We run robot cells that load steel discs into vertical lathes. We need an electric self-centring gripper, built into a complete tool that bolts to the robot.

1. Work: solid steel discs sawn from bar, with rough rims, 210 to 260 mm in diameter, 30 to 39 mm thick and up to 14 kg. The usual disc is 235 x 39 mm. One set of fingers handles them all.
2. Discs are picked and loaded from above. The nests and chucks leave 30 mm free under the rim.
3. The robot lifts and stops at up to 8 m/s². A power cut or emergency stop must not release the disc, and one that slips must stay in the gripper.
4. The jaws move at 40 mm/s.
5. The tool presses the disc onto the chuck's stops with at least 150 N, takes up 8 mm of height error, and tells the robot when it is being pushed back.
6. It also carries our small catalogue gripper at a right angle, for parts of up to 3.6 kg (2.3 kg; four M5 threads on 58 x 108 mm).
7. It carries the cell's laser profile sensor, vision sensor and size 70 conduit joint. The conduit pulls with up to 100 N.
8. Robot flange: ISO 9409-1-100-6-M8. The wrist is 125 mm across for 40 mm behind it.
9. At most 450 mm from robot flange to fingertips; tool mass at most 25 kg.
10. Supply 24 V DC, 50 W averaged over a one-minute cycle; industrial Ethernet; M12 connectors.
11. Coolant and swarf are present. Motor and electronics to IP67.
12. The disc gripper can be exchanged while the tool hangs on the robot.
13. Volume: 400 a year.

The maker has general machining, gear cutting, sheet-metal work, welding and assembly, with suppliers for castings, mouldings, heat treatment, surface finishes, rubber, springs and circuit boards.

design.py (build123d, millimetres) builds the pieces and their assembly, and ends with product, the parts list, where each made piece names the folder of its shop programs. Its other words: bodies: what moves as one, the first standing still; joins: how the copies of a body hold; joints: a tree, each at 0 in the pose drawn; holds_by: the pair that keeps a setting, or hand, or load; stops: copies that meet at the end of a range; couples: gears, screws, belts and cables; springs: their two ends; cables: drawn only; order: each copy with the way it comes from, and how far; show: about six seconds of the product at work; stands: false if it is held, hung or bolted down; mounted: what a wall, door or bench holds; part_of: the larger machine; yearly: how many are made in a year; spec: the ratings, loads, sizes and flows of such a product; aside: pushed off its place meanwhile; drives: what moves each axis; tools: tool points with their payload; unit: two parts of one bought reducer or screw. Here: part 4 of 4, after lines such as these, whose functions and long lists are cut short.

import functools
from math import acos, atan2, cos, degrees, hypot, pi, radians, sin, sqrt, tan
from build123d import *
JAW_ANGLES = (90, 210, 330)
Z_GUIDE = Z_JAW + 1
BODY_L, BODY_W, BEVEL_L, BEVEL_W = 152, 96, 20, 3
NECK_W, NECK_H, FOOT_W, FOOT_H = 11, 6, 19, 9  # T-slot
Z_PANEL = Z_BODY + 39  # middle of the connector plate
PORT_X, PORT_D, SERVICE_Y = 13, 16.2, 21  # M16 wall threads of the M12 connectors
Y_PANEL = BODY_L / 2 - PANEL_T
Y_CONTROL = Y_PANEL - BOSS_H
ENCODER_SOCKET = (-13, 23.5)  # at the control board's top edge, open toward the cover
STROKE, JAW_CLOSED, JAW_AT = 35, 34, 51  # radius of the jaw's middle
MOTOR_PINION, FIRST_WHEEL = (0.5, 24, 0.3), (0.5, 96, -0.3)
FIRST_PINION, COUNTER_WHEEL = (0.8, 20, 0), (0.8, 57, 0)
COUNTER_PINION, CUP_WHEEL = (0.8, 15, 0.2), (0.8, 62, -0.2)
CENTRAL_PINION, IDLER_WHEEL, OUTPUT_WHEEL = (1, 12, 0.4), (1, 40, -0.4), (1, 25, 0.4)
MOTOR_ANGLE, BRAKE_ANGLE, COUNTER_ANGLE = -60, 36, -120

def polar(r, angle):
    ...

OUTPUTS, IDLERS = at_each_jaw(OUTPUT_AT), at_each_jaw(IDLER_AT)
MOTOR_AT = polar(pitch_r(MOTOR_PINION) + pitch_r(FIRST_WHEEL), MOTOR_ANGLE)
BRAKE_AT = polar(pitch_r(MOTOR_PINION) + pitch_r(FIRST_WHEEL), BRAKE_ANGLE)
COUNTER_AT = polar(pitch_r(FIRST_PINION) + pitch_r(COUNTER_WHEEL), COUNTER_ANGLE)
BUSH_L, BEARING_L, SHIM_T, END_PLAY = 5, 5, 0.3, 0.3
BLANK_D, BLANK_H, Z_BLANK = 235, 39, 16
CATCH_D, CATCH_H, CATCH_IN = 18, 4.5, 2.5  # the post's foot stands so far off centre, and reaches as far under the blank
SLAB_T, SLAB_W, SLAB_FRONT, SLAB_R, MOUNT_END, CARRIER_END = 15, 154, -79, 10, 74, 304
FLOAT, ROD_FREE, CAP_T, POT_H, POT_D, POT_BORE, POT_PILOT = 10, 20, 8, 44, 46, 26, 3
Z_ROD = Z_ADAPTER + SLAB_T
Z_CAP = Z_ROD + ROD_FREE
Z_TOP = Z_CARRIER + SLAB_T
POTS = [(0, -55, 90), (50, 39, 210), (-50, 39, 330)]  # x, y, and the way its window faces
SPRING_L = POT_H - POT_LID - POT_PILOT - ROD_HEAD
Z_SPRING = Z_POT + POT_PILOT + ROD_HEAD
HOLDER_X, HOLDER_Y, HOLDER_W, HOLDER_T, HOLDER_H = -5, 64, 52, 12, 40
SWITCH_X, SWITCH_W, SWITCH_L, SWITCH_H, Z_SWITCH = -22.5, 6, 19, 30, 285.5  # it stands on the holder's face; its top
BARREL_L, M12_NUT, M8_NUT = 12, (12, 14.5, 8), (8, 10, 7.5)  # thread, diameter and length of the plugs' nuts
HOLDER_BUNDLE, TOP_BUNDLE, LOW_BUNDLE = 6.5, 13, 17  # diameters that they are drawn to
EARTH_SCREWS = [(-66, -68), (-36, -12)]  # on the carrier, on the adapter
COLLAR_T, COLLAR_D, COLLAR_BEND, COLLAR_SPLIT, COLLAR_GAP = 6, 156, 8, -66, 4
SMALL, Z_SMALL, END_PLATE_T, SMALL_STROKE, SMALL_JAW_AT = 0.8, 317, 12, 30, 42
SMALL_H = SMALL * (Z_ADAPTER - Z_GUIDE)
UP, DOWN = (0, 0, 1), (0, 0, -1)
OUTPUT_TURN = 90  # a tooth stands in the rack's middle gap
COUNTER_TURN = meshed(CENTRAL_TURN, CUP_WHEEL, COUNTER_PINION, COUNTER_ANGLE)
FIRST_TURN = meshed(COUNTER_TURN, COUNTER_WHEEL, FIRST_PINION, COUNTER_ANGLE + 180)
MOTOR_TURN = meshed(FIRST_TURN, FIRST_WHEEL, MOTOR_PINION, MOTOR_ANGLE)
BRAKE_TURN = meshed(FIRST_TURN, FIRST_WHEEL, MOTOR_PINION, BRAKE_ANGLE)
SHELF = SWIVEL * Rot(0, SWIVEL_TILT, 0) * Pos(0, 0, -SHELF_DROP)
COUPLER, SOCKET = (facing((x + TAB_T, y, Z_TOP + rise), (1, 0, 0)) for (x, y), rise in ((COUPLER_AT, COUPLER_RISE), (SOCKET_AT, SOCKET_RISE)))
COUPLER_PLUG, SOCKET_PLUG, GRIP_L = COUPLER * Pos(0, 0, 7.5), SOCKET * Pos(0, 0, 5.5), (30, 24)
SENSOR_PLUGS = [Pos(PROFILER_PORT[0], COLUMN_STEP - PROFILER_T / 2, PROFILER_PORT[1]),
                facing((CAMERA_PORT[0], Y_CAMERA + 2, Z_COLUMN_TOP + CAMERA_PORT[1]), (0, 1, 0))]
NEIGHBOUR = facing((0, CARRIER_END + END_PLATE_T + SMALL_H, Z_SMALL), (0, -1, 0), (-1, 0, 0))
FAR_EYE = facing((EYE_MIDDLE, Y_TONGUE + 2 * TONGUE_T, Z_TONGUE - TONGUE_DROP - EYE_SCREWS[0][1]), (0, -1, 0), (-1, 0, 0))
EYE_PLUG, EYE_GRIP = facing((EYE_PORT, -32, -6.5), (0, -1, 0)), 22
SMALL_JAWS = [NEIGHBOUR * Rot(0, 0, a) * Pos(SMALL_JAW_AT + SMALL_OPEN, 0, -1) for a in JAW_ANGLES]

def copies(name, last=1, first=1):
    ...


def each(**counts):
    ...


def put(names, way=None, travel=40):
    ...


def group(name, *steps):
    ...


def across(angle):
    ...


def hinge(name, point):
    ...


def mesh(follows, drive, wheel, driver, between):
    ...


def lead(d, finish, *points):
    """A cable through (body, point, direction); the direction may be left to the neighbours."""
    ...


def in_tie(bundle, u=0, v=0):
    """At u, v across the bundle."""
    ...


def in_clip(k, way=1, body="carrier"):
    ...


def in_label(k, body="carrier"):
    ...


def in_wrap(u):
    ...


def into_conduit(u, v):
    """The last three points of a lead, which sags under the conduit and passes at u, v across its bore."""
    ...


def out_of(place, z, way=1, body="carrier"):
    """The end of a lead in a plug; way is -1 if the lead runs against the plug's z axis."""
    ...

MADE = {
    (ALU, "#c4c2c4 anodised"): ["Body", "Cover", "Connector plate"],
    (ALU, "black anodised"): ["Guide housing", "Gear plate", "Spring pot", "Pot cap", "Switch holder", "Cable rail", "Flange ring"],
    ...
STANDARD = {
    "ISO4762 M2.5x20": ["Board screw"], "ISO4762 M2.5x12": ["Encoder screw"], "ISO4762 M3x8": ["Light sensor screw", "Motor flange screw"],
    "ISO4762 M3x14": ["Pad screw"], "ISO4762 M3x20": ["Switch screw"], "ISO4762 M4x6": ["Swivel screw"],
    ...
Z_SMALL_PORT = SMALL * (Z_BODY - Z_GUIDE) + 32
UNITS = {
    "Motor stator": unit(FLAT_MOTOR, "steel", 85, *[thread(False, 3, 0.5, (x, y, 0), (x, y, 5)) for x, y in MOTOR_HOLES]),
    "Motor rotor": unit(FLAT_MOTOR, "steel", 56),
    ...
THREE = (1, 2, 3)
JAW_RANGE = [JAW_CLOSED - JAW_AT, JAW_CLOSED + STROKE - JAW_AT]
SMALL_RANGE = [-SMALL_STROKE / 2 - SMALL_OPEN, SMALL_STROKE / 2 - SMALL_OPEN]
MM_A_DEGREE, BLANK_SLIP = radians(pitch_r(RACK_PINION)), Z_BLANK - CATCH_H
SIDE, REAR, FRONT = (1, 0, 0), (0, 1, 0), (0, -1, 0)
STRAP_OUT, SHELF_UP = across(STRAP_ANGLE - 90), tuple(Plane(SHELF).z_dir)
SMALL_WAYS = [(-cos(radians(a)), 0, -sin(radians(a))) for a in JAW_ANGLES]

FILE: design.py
SMALL_PORT_Y = CARRIER_END + END_PLATE_T + SMALL_H - Z_SMALL_PORT


def finger_steps(k):
    a = JAW_ANGLES[k - 1]
    return [group(f"post {k}", put(f"Finger post-{k}"), put(f"Grip pad-{k}", across(a + 180), 10),
                  put(copies("Pad screw", 2 * k, 2 * k - 1), across(a), 20)),
            put(copies("Finger sleeve", 2 * k, 2 * k - 1), DOWN, 8), put(f"Finger-{k}", DOWN, 10),
            put(copies("Finger washer", 4 * k, 4 * k - 3), DOWN, 5), put(copies("Finger screw", 4 * k, 4 * k - 3), DOWN),
            put(f"@post {k}", DOWN, 30), put(f"Cross washer-{2 * k - 1}", across(a + 90), 5), put(f"Cross bolt-{k}", across(a + 90)),
            put(f"Cross washer-{2 * k}", across(a - 90), 15), put(f"Cross nut-{k}", across(a - 90), 15)]


def on_jaw(k):
    counts = {"Base jaw": 1, "Stop screw": 1, "Grease nipple": 1, "Finger": 1, "Finger post": 1, "Grip pad": 1, "Cross bolt": 1, "Cross nut": 1,
              "Cross washer": 2, "Pad screw": 2, "Finger sleeve": 2, "Finger washer": 4, "Finger screw": 4}
    return [copy for name, n in counts.items() for copy in copies(name, n * k, n * k - n + 1)]


def pot_steps(k):
    """The cap's screws catch while the spring bears 24 N, and draw it up to its 65 N."""
    return [group(f"cap {k}", put(f"Pot cap-{k}"), put(f"Rod bush-{k}", UP, 15)),
            group(f"pot {k}", put(f"Spring pot-{k}"), put(f"Top bush-{k}", UP, 15), put(f"Float spring-{k}", DOWN, 55), put(f"Guide rod-{k}", DOWN, 70),
                  put(f"@cap {k}", DOWN, 45), put(copies("Cap screw", 3 * k, 3 * k - 2), DOWN, 25))]


def bearing(k):
    return [f"Bearing inner-{k}", f"Bearing outer-{k}"]


product = {
    "name": "Electric three-finger centric gripper on its machine-tending tool",
    "yearly": 400,
    "pieces": {
        **{name: {"folder": name.lower().replace(" ", "_"), "material": material, "finish": finish} for (material, finish), names in MADE.items() for name in names},
        **{name: {"bought": size, **({"finish": "zinc steel"} if size.startswith(("ISO4762", "ISO10642", "ISO7380", "ISO4017")) else {})} for size, names in STANDARD.items() for name in names},
        **UNITS,
    },
    "bodies": {
        "carrier": ["Carrier plate-1"],
        "gripper": [
            *each(Adapter_plate=1, Guide_rod=3, Rod_screw=3, Flag_screw=1, Flag_nut=1, Mounting_screw=4, Mounting_sleeve=2, Body=1, Cover=1, Housing_gasket=2,
                  Cover_screw=4, Gear_plate=1, Plate_seal=1, Guide_housing=1, Body_dowel=2, Guide_dowel=2, Guide_screw=4, Wing_screw=4, Motor_flange=1, Motor_flange_screw=4,
                  Output_bush=6, Shaft_bush=7, Bearing_outer=2, Central_bearing_outer=1, Motor_stator=1, Motor_screw=3, Brake_body=1, Brake_bearing=2, Brake_screw=4, Brake_lock_washer=4, Encoder_board=1,
                  Encoder_spacer=2, Encoder_screw=2, Connector_plate=1, Plate_gasket=1, Plate_screw=4, Light_pipe=5, Service_plug=1, Power_connector=1,
                  Network_connector=1, Wall_nut=2, Power_plug=1, Network_plug=1, Control_board=1, Power_board=1, Board_header=1, Board_spacer=4,
                  Board_screw=4, Pressure_star=1, Star_spacer=3, Star_sleeve=6, Star_screw=3, Pressure_shoe=3, Shoe_screw=6, Outrigger=1, Outrigger_screw=2,
                  Sensor_strap=1, Strap_screw=2, Swivel_bracket=1, Swivel_screw=2, Light_sensor=1, Light_sensor_screw=2, Light_plug=1, Light_plug_nut=1, Cable_clip=1, Clip_screw=1),
            "Lug screw-2", "Earth lug-2", "Lead label-2"],
        **{f"jaw {k}": on_jaw(k) for k in THREE},
        **{f"output {k}": [f"Output shaft-{k}", f"Output gear-{k}", f"Output key-{k}", f"Shaft seal-{k}", *each(Magnet_carrier=1, Encoder_magnet=1) * (k == 1)] for k in THREE},
        **{f"idler {k}": [f"Idler-{k}"] for k in THREE},
        "coupling": [*each(Central_shaft=1, Claw_hub=1, Coupling_cup=1, Elastic_block=6, Central_bearing_inner=1, Thrust_shim=2), *copies("Shaft bush", 9, 8)],
        "countershaft": ["Countershaft-1", "Counter gear-1", "Key-2", *copies("Bearing inner", 2)],
        "first shaft": ["First shaft-1", "First gear-1", "Key-1", *copies("Shaft bush", 11, 10)],
        "motor": ["Motor rotor-1", "Pinion-1", "Set screw-1"],
        "brake": ["Brake armature-1", "Pinion-2", "Set screw-2"],
        "blank": ["Blank-1"],
        "small gearing": ["Small gripper gearing-1"],
        **{f"small jaw {k}": [f"Small gripper jaw-{k}", f"Small finger-{k}", *copies("Small finger sleeve", 2 * k, 2 * k - 1),
                              *copies("Small finger screw", 2 * k, 2 * k - 1)] for k in THREE},
    },
    "joins": [
        *[[copy, seat, "press"] for seat, pressed in {
            "Guide housing-1": [*copies("Output bush", 3), *copies("Shaft bush", 3)],
            "Gear plate-1": [*copies("Output bush", 6, 4), *copies("Shaft bush", 6, 4), "Central bearing outer-1", *each(Body_dowel=2, Guide_dowel=2)],
            "Body-1": ["Shaft bush-7"],
            "Carrier plate-1": copies("Carrier dowel", 7),
            "Gusset-1": copies("End dowel", 2),
            "Wrist adapter-1": ["Flange pin-1"],
            "Coupling cup-1": copies("Shaft bush", 9, 8),
            "Central shaft-1": ["Central bearing inner-1"],
            "First shaft-1": ["First gear-1", *copies("Shaft bush", 11, 10)],
            "Countershaft-1": ["Counter gear-1", *copies("Bearing inner", 2)],
            **{f"Output shaft-{k}": [f"Output gear-{k}"] for k in THREE},
            **{f"Base jaw-{k}": [f"Grease nipple-{k}"] for k in THREE},
            **{f"Pot cap-{k}": [f"Rod bush-{k}"] for k in THREE},
            **{f"Spring pot-{k}": [f"Top bush-{k}"] for k in THREE},
        }.items() for copy in pressed],
        *[[copy, "Coupling cup-1", "glue"] for copy in copies("Elastic block", 6)],  # each to its rib, so that it stays clear of the hub's face
        *[[half, "Flange ring-1", "clamp"] for half in ("Wrist collar-1", "Collar cap-1")],
        ["Magnet carrier-1", "Output shaft-1", "glue"], ["Encoder magnet-1", "Magnet carrier-1", "glue"],
        *[[copy, "Connector plate-1", "glue"] for copy in copies("Light pipe", 5)],  # the glue is their seal
        *[[copy, "Control board-1", "solder"] for copy in each(Power_connector=1, Network_connector=1, Board_header=1)],
    ],
    "joints": [
        # Each of its three rods runs in two PTFE-lined bushes, over 69 mm: at a friction of 0.1 it gives to 500 N on one open finger
        {"name": "float", "type": "slide", "on": "carrier", "moves": "gripper", "at": [*POTS[0][:2], Z_CAP], "axis": UP, "range": [0, FLOAT]},
        *[{"name": f"jaw {k}", "type": "slide", "on": "gripper", "moves": f"jaw {k}", "at": [*polar(JAW_AT, a), Z_GUIDE + NECK_H], "axis": across(a),
           "range": JAW_RANGE} for k, a in zip(THREE, JAW_ANGLES)],
        *[hinge(f"output {k}", p) for k, p in zip(THREE, OUTPUTS)],
        *[hinge(f"idler {k}", p) for k, p in zip(THREE, IDLERS)],
        hinge("coupling", (0, 0)), hinge("countershaft", COUNTER_AT), hinge("first shaft", (0, 0)), hinge("motor", MOTOR_AT), hinge("brake", BRAKE_AT),
        # The pads clamp the blank against the shoes; between the closed fingers it can slip only as far as their feet
        {"name": "blank", "type": "slide", "on": "gripper", "moves": "blank", "at": [0, 0, Z_BLANK], "axis": DOWN, "range": [0, BLANK_SLIP],
         "holds_by": ["Grip pad-1", "Blank-1"]},
        {"name": "small gearing", "type": "hinge", "on": "carrier", "moves": "small gearing", "at": tuple(NEIGHBOUR.position), "axis": FRONT},
        *[{"name": f"small jaw {k}", "type": "slide", "on": "carrier", "moves": f"small jaw {k}", "at": tuple(place.position), "axis": way,
           "range": SMALL_RANGE} for k, place, way in zip(THREE, SMALL_JAWS, SMALL_WAYS)],
    ],
    "stops": [
        {"joint": "float", "at": 0, "between": ["Guide rod-1", "Pot cap-1"]},
        {"joint": "float", "at": FLOAT, "between": ["Guide rod-1", "Spring pot-1"]},
        {"joint": "blank", "at": 0, "between": ["Blank-1", "Pressure shoe-1"]},
        {"joint": "blank", "at": BLANK_SLIP, "between": ["Blank-1", "Finger post-1"]},
    ],
    "couples": [
        {"follows": "output 1", "drive": "jaw 1", "ratio": -1 / MM_A_DEGREE, "between": ["Output shaft-1", "Base jaw-1"]},
        mesh("idler 1", "output 1", IDLER_WHEEL, OUTPUT_WHEEL, ["Idler-1", "Output gear-1"]),
        mesh("coupling", "idler 1", CENTRAL_PINION, IDLER_WHEEL, ["Central shaft-1", "Idler-1"]),
        *[couple for k in THREE[1:] for couple in (
            mesh(f"idler {k}", "coupling", IDLER_WHEEL, CENTRAL_PINION, [f"Idler-{k}", "Central shaft-1"]),
            mesh(f"output {k}", f"idler {k}", OUTPUT_WHEEL, IDLER_WHEEL, [f"Output gear-{k}", f"Idler-{k}"]),
            {"follows": f"jaw {k}", "drive": f"output {k}", "ratio": -MM_A_DEGREE, "between": [f"Base jaw-{k}", f"Output shaft-{k}"]})],
        mesh("countershaft", "coupling", COUNTER_PINION, CUP_WHEEL, ["Countershaft-1", "Coupling cup-1"]),
        mesh("first shaft", "countershaft", FIRST_PINION, COUNTER_WHEEL, ["First shaft-1", "Counter gear-1"]),
        mesh("motor", "first shaft", MOTOR_PINION, FIRST_WHEEL, ["Pinion-1", "First gear-1"]),
        mesh("brake", "first shaft", MOTOR_PINION, FIRST_WHEEL, ["Pinion-2", "First gear-1"]),
        {"follows": "small gearing", "drive": "small jaw 1", "ratio": 1 / MM_A_DEGREE, "between": ["Small gripper gearing-1", "Small gripper jaw-1"], "unit": True},
        *[{"follows": f"small jaw {k}", "drive": "small gearing", "ratio": MM_A_DEGREE, "between": [f"Small gripper jaw-{k}", "Small gripper gearing-1"], "unit": True}
          for k in THREE[1:]],
    ],
    "springs": [{"copy": f"Float spring-{k}", "from": ["gripper", [x, y, Z_SPRING]], "to": ["carrier", [x, y, Z_SPRING + SPRING_L]]}
                for k, (x, y, _) in zip(THREE, POTS)],
    # Motor to output shaft 98.2 : 1; gears and bushes pass 75%, and the jaw guides, with these fingers, 74%.
    # 0.122 Nm gives 260 N a jaw, and 0.243 Nm, for 2 s of boost, 520 N; 4,410 rpm gives 40 mm/s.
    # The brake holds the boost's 0.14 Nm with its 0.4 Nm; a stop from full speed puts 71 N on its pinion and 127 N on its front bearing.
    # The blank weighs 130 N, and the 14 kg payload 137 N. The hard, ribbed pads have a friction of 0.3 on its rough rim: they hold
    # 234 N at the rated force, and 468 N in boost, which is stored on the brake while the robot moves.
    # A blank that slips all the same lands on the three feet.
    "drives": [
        {"joint": "jaw 1", "by": ["Motor stator-1", "Motor rotor-1"], "rated": 260, "peak": 520, "speed": 40, "brake": True},
        {"joint": "small jaw 1", "by": ["Small gripper guide-1", "Small gripper gearing-1"], "rated": 117, "peak": 233, "speed": 40, "brake": True},
    ],
    "tools": [{"on": "Pressure star-1", "at": [0, 0, Z_BLANK + BLANK_H / 2], "payload_kg": 14},
              {"on": "Small gripper guide-1", "at": tuple((NEIGHBOUR * Pos(0, 0, -55)).position), "payload_kg": 3.6}],
    # Rails: 24 V motor feed, 4 A peak, and 24 V logic feed, 0.2 A, both from the cell through the power plug; 3.3 V, 0.3 A, from the control board's converter.
    # Motor, 3.3 A rated and 6.6 A in boost: the power board's three half bridges, by the motor lead, which also carries the Hall signals.
    # Brake, 0.26 A: the power board's MOSFET, by the brake lead; the controller reads the coil back before it ends a boost.
    # Encoder, 3.3 V 15 mA: the controller's SPI, by the encoder lead.
    # Network: the control board's Ethernet chip, by the green lead. Profile sensor, camera, light sensors, float switch and the small gripper
    # run on 24 V from the cell, each by its own lead through the conduit.
    "cables": [
        lead(3.5, "black rubber", ("gripper", (-16, -26, 202), UP), ("gripper", (-16, -14, 214), REAR), ("gripper", (-10, 18, 203)), ("gripper", (-8, 42, 200), REAR)),
        lead(2, "red rubber", ("gripper", (BRAKE_AT[0], BRAKE_AT[1] + 15.5, 206), REAR), ("gripper", (19, 38, 203)), ("gripper", (13, 44, 200), REAR)),
        # The encoder's lead passes under the boards and up beside them, and is plugged in from the cover side
        lead(1.2, "grey rubber", ("gripper", (7, 51, 149.2), (-1, 0, 0)), ("gripper", (-22, 49, 149), (-1, 0, 0)), ("gripper", (-30, 48, 157), UP),
             ("gripper", (-30, 50, 206), UP), ("gripper", (-21, 56, 216), (1, 0.7, 0)),
             ("gripper", (ENCODER_SOCKET[0], Y_CONTROL - 3.2, Z_PANEL + ENCODER_SOCKET[1] + 3.5), DOWN)),
        lead(6, "black rubber", ("gripper", (PORT_X, Y_PANEL + 37, Z_PANEL + 38), UP), ("gripper", (34, 114, 246)), ("carrier", (60, 112, 276), (0, -0.4, 1)),
             ("carrier", (36, 86, 294), (-1, -0.4, 0)), *in_tie(HOLDER_BUNDLE), ("carrier", (-33, 108, 306), (-0.15, 1, 0.45)), *in_tie(LOW_BUNDLE, -3.3, -3.3),
             *into_conduit(-8, -4)),
        lead(6.5, "#45c060 rubber", ("gripper", (-PORT_X, Y_PANEL + 59, Z_PANEL), REAR), ("carrier", (-26, 196, 195)), ("carrier", (-38, 215, 245)),
             ("carrier", (-38, 176, 290)), *in_tie(LOW_BUNDLE, -3.3, 3.3), *into_conduit(-16, 8)),
        lead(6, "black rubber", ("carrier", (-PORT_X, SMALL_PORT_Y - 38, Z_SMALL - SMALL * BODY_L / 2 - 34), FRONT), *in_wrap(-3.3),
             ("carrier", (-24, 215, 268)), ("carrier", (-29, 175, 303)), *in_tie(LOW_BUNDLE, 3.3, -3.3), *into_conduit(0, 10)),
        lead(6.5, "#45c060 rubber", ("carrier", (PORT_X, SMALL_PORT_Y, Z_SMALL - SMALL * BODY_L / 2 - 56), DOWN), ("carrier", (8, 329, 175), FRONT),
             ("carrier", (0, 298, 197)), *in_wrap(3.1), ("carrier", (-21, 220, 254)), ("carrier", (-27, 180, 294)), *in_tie(LOW_BUNDLE, 3.3, 3.3),
             *into_conduit(-9, 19)),
        lead(5, "#3a3a3c rubber", out_of(SENSOR_PLUGS[0], 56), *in_label(1), ("carrier", (46, -106, 328)), ("carrier", (45, -79, 349), (0.1, 1, 0.45)),
             *in_label(4), ("carrier", (59, -31, 371), (-0.15, 1, 0.5)), out_of(SOCKET_PLUG, M12_NUT[2] + GRIP_L[1], -1)),
        lead(5, "#3a3a3c rubber", out_of(SOCKET, -BARREL_L - GRIP_L[1], -1), ("carrier", (-48, 2, 370), REAR), ("carrier", (-30, 62, 354), (0.1, 1, -0.1)),
             *in_tie(TOP_BUNDLE, 2.6, -2.6), ("carrier", (-105, 116, 337)), *into_conduit(15, -12)),
        lead(5, "#3a3a3c rubber", out_of(SENSOR_PLUGS[1], 56), ("carrier", (21, -54, 396), (0.3, 0.45, -0.85)), ("carrier", (33, -45, 366)), *in_clip(2),
             ("carrier", (10, 20, 349)), ("carrier", (-18, 72, 358)), *in_tie(TOP_BUNDLE, 2.6, 2.6), ("carrier", (-105, 122, 344)), *into_conduit(19, -3)),
        lead(4.5, "#3a3a3c rubber", out_of(SHELF * EYE_PLUG, M8_NUT[2] + EYE_GRIP, body="gripper"), *in_label(2, "gripper"), ("gripper", (113, -8, 174)),
             *in_clip(1, 1, "gripper"), ("carrier", (98, 18, 295)), *in_label(3), out_of(COUPLER_PLUG, M12_NUT[2] + GRIP_L[0], -1)),
        lead(4.5, "#3a3a3c rubber", out_of(COUPLER, -13, -1), ("carrier", (-4, 72, 365)),
             *in_tie(TOP_BUNDLE, -2.6, 2.6), ("carrier", (-110, 132, 342)), *into_conduit(18, 6)),
        lead(4.5, "#3a3a3c rubber", out_of(FAR_EYE * EYE_PLUG, M8_NUT[2] + EYE_GRIP), ("carrier", (-4, 412, 430), FRONT),
             ("carrier", (10, 360, 410)), ("carrier", (54, 305, 380)), *in_clip(3, -1), *in_clip(4, -1),
             ("carrier", (40, 110, 348), (-1, -0.6, 0)), ("carrier", (-15, 88, 350)), *in_tie(TOP_BUNDLE, -2.6, -2.6), ("carrier", (-110, 138, 335)),
             *into_conduit(10, 17)),
        lead(3, "black rubber", ("carrier", (SWITCH_X, HOLDER_Y - HOLDER_T / 2, Z_SWITCH - SWITCH_H + 14), REAR), ("carrier", (-36, 90, 276)), ("carrier", (-40, 118, 302)),
             *in_tie(LOW_BUNDLE, -6.9, 0), *into_conduit(3, -17)),
        lead(5.5, "#b8d030 rubber", ("carrier", (EARTH_SCREWS[0][0] - 17, EARTH_SCREWS[0][1], Z_TOP + 3), (-1, 0, 0)), ("carrier", (-103, -62, 326), (0, 0.3, -1)),
             ("gripper", (-82, -22, 262), (0.4, 0.4, -0.8)), ("gripper", (EARTH_SCREWS[1][0] - 17, EARTH_SCREWS[1][1], Z_ROD + 3), SIDE)),
    ],
    "order": [
        # The reduction is stacked on the gear plate, and the body slides over it on its dowels
        put("Gear plate-1"), put([*copies("Output bush", 6, 4), *copies("Shaft bush", 6, 4), *copies("Guide dowel", 2), "Plate seal-1"], DOWN, 20),
        put(copies("Body dowel", 2), UP, 10), put(["Central bearing inner-1", "Central bearing outer-1"], UP, 10), put("Central shaft-1", DOWN, 65),
        put(copies("Encoder spacer", 2), UP, 10), put("Encoder board-1", UP, 5), put(copies("Encoder screw", 2), UP, 15),
        group("coupling", put("Coupling cup-1"), put("Shaft bush-8", DOWN, 15), put("Shaft bush-9", UP, 10), put(copies("Elastic block", 6), DOWN, 20)),
        put("Claw hub-1", UP, 50), put("@coupling", UP, 50), put("Thrust shim-1", UP, 25),
        group("countershaft", put("Countershaft-1"), put("Key-2", across(COUNTER_TURN), 5), put("Counter gear-1", UP, 25), put(bearing(1), UP, 10), put(bearing(2), DOWN, 10)),
        {"put": ["@countershaft"], "path": [[0, 0, BEARING_L + 1], [*polar(40, COUNTER_ANGLE), 0]]},
        group("first shaft", put("First shaft-1"), put("Key-1", across(FIRST_TURN), 5), put("First gear-1", UP, 20), put("Shaft bush-10", DOWN, 10),
              put("Shaft bush-11", UP, 10)),
        put("@first shaft", UP, 25), put("Thrust shim-2", UP, 10),
        group("body", put("Body-1"), put("Shaft bush-7", DOWN, 50), put("Housing gasket-1", DOWN, 5)),
        put("@body", UP, 55),
        # The output shafts go in by their timing holes, and the empty guide goes over them
        put(copies("Idler", 3), DOWN, 20),
        *[step for k, a in zip(THREE, JAW_ANGLES) for step in (
            group(f"output {k}", put(f"Output shaft-{k}"), put(f"Output key-{k}", across(a + OUTPUT_TURN), 5), put(f"Output gear-{k}", UP, 25),
                  put(f"Shaft seal-{k}", DOWN, 25), *[put("Magnet carrier-1", UP, 5), put("Encoder magnet-1", UP, 5)] * (k == 1)), put(f"@output {k}", DOWN, 25))],
        group("guide", put("Guide housing-1"), put([*copies("Output bush", 3), *copies("Shaft bush", 3)], UP, 30)),
        put("@guide", DOWN, 30), put(copies("Guide screw", 4), DOWN, 55), put(copies("Wing screw", 4), UP, 25),
        # The three jaws are fed in together, as in a chuck, while the train still turns freely; motor and brake follow from the cover side
        *[step for k, a in zip(THREE, JAW_ANGLES) for step in (
            group(f"jaw {k}", put(f"Base jaw-{k}"), put(f"Grease nipple-{k}", across(a), 5)), put(f"@jaw {k}", across(a), 80))],
        put(copies("Stop screw", 3), DOWN, 20),
        group("motor", put(["Motor stator-1", "Motor rotor-1"]), put("Motor flange-1", DOWN, 20), put(copies("Motor screw", 3), DOWN, 15), put("Pinion-1", DOWN, 15),
              put("Set screw-1", across(MOTOR_TURN), 10)),

        group("brake", put(each(Brake_body=1, Brake_armature=1, Brake_bearing=2)), put("Pinion-2", DOWN, 15), put("Set screw-2", across(BRAKE_TURN), 10)),
        put("@brake", UP, 60), put(copies("Brake lock washer", 4), UP, 45), put(copies("Brake screw", 4), UP, 45),
        put("@motor", UP, 60), put(copies("Motor flange screw", 4), UP, 45),
        # Electronics and cover; the connectors are soldered once their nuts are tight
        group("boards", put("Control board-1"), put("Board header-1", FRONT, 10)),
        group("panel", put("Connector plate-1"), put([*copies("Light pipe", 5), "Service plug-1"], REAR, 12), put("Plate gasket-1", FRONT, 10),
              put(each(Power_connector=1, Network_connector=1), FRONT, 30), put(copies("Wall nut", 2), REAR, 25), put("@boards", FRONT, 10),
              put(copies("Board spacer", 4), FRONT, 15), put("Power board-1", FRONT, 10), put(copies("Board screw", 4), FRONT, 25)),
        put("@panel", REAR, 45), put(copies("Plate screw", 4), REAR, 15),
        put("Housing gasket-2", UP, 5), put(copies("Mounting sleeve", 2), UP, 10), put("Cover-1", UP, 15), put(copies("Cover screw", 4), UP, 20),
        # Fingers and pressure star
        *[step for k in THREE for step in finger_steps(k)],
        group("star", put("Pressure star-1"), put(copies("Pressure shoe", 3), DOWN, 10), put(copies("Shoe screw", 6), UP, 25), put(copies("Star sleeve", 3), UP, 5),
              put(copies("Star spacer", 3), UP, 10), put(copies("Star sleeve", 6, 4), UP, 5)),
        put("@star", DOWN, 110), put(copies("Star screw", 3), DOWN, 45),
        # Compliant mount: three closed cartridges; the pot screws are tightened last, with the float run through once
        *[step for k in THREE for step in pot_steps(k)],
        group("strap", put("Outrigger-1"), put("Sensor strap-1", DOWN, 10), put(copies("Strap screw", 2), DOWN, 15)),
        group("adapter", put("Adapter plate-1"), *[put(f"@pot {k}", UP, 10) for k in THREE], put(copies("Rod screw", 3), DOWN, 25),
              put("Flag nut-1", UP, 10), put("Flag screw-1", UP, 45), put("@strap", DOWN, 10), put(copies("Outrigger screw", 2), DOWN, 25),
              put("Cable clip-1", SIDE, 10), put("Clip screw-1", SIDE, 12), put("Earth lug-2", UP, 5), put("Lug screw-2", UP, 12)),
        put("@adapter", UP, 150), put(copies("Mounting screw", 4), UP, 45),
        group("mount", put("Mount plate-1"), put("Switch holder-1", DOWN, 10), put(copies("Holder screw", 2), UP, 30),
              put(["Float switch-1", "Switch window-1"], FRONT, 10), put(copies("Switch screw", 2), REAR, 25),
              put("Power lead tie-1", REAR, 10), put(copies("Holder tie screw", 2), REAR, 20)),
        put("@mount", UP, 70), put(copies("Pot screw", 9), UP, 30),
        # Carrier, small gripper, sensors and conduit
        group("small gripper", put(each(Small_gripper_body=1, Small_gripper_plate=1, Small_gripper_wing_screw=4, Small_gripper_guide=1, Small_gripper_gearing=1, Small_gripper_jaw=3)),
              put(copies("Small finger sleeve", 6), REAR, 5), put(copies("Small finger", 3), REAR, 10), put(copies("Small finger screw", 6), REAR, 30),
              put(copies("End sleeve", 2), FRONT, 5)),
        group("far end", put("Gusset-1"), put(copies("End dowel", 2), REAR, 15), put("End plate-1", REAR, 15), put(copies("End screw", 4), REAR, 25),
              put("@small gripper", REAR, 10), put(copies("Small gripper screw", 4), FRONT, 25)),
        group("carrier", put("Carrier plate-1"), put(copies("Carrier dowel", 4), DOWN, 15), put(copies("Carrier dowel", 7, 5), UP, 15),
              put("Bundle tie-1", DOWN, 10), put(copies("Tie screw", 4, 3), DOWN, 15),
              {"put": ["@far end"], "path": [[0, 0, -12], [0, 70, 0]]}, put(copies("Carrier screw", 6, 5), UP, 30)),
        put("@carrier", UP, 30), put(copies("Carrier screw", 4), UP, 30), put("Earth lug-1", UP, 5), put("Lug screw-1", UP, 12),
        {"put": ["Sensor column-1"], "path": [[0, 0, 12], [0, -40, 0]]}, put(copies("Column screw", 2), UP, 30),
        put(["Profile sensor-1", "Sensor port-1"], FRONT, 10), put(copies("Sensor screw", 2), FRONT),
        put(copies("Column sleeve", 2), UP, 5), put("Camera bracket-1", UP, 10), put(copies("Column top screw", 2), UP, 55),
        put(["Camera-1", "Camera fitting-1"], FRONT, 15), put(copies("Camera screw", 2), REAR, 40),
        put(["Sensor plug-1", "Plug nut-1"], UP, 10), put(["Sensor plug-2", "Plug nut-2"], REAR, 10),
        group("light sensor", put("Swivel bracket-1"), put("Light sensor-1", [-v for v in SHELF_UP], 10), put(copies("Light sensor screw", 2), SHELF_UP, 12)),
        put("@light sensor", STRAP_OUT, 10), put(copies("Swivel screw", 2), STRAP_OUT, 10), put(["Light plug-1", "Light plug nut-1"], STRAP_OUT, 10),
        group("far sensor", put("Sensor tongue-1"), put("Light sensor-2", REAR, 10), put(copies("Light sensor screw", 4, 3), FRONT, 12)),
        put("@far sensor", UP, 45), put(copies("Strap screw", 4, 3), UP, 15), put(["Light plug-2", "Light plug nut-2"], UP, 10),
        put(["Coupler bracket-1", "Socket bracket-1", "Cable rail-1"], UP, 10), put(copies("Bracket screw", 6), UP, 15),
        put([*copies("Cable clip", 4, 2), "Sensor lead tie-1"], UP, 10), put([*copies("Clip screw", 4, 2), *copies("Tie screw", 2)], UP, 15),
        put("Coupler-1", (-1, 0, 0), 25), put("Wall nut-3", SIDE, 20), put(["Coupler plug-1", "Coupler plug nut-1"], SIDE, 10),
        put(["Panel socket-1", "Panel socket grip-1"], (-1, 0, 0), 20), put("Socket nut-1", SIDE, 15), put(["Socket plug-1", "Socket plug nut-1"], SIDE, 10),
        # The adapter is bolted to the robot first; the tool comes off it by the six screws from below
        group("wrist", put("Wrist adapter-1"), put("Flange pin-1", UP, 15), put("Flange ring-1", UP, 25), put(copies("Ring screw", 3), UP, 30),
              put(copies("Flange screw", 6), DOWN, 85)),
        put("@wrist", UP, 20), put(copies("Wrist washer", 6), DOWN, 5), put(copies("Wrist screw", 6), DOWN, 35),
        # The collar's halves come from both sides, and two bolts across the split draw them tight
        group("conduit", put("Wrist collar-1"), put(each(Conduit_clamp=1, Conduit_latch=1, Conduit_socket=1, Conduit_ball=1, Hose_band=1), FRONT, 10),
              put(copies("Conduit screw", 2), REAR, 25)),
        put("@conduit", across(COLLAR_SPLIT - 90), 50), put("Collar cap-1", across(COLLAR_SPLIT + 90), 50), put(copies("Collar screw", 2), across(COLLAR_SPLIT - 90), 25),
        put(["Power plug-1", "Network plug-1"], REAR, 10), put(["Power plug-2", "Network plug-2"], DOWN, 10),
        put(copies("Lead label", 4), SIDE, 20), put("Lead wrap-1", DOWN, 20),
        # The jaws open for the blank to pass the feet
        {**put("Blank-1", DOWN, 60), "aside": {copy: [*polar(2 * CATCH_IN, a), 0] for k, a in zip(THREE, JAW_ANGLES) for copy in on_jaw(k)}},
    ],
    "show": [
        {"move": {"jaw 1": JAW_RANGE[1], "small jaw 1": SMALL_RANGE[1]}, "seconds": 1},
        {"move": {"blank": BLANK_SLIP}, "seconds": 0.8},
        {"move": {"blank": 0, "small jaw 1": SMALL_RANGE[0]}, "seconds": 1},
        {"move": {"float": FLOAT}, "seconds": 0.8},
        {"move": {"jaw 1": 0}, "seconds": 1},
        {"move": {"float": 0, "small jaw 1": 0}, "seconds": 1.2},
    ],
    "stands": False,
    "mounted": ["Wrist adapter-1"],
    "part_of": "machine-tending robot",
    "spec": {"grams": 21800, "volts": 24, "watts": 50, "ip": 67, "mates": [["Wrist adapter-1", "PCD 100"]],
             "loads": [{"on": f"Grip pad-{k}", "newtons": 520, "way": across(a)} for k, a in zip(THREE, JAW_ANGLES)]},
}
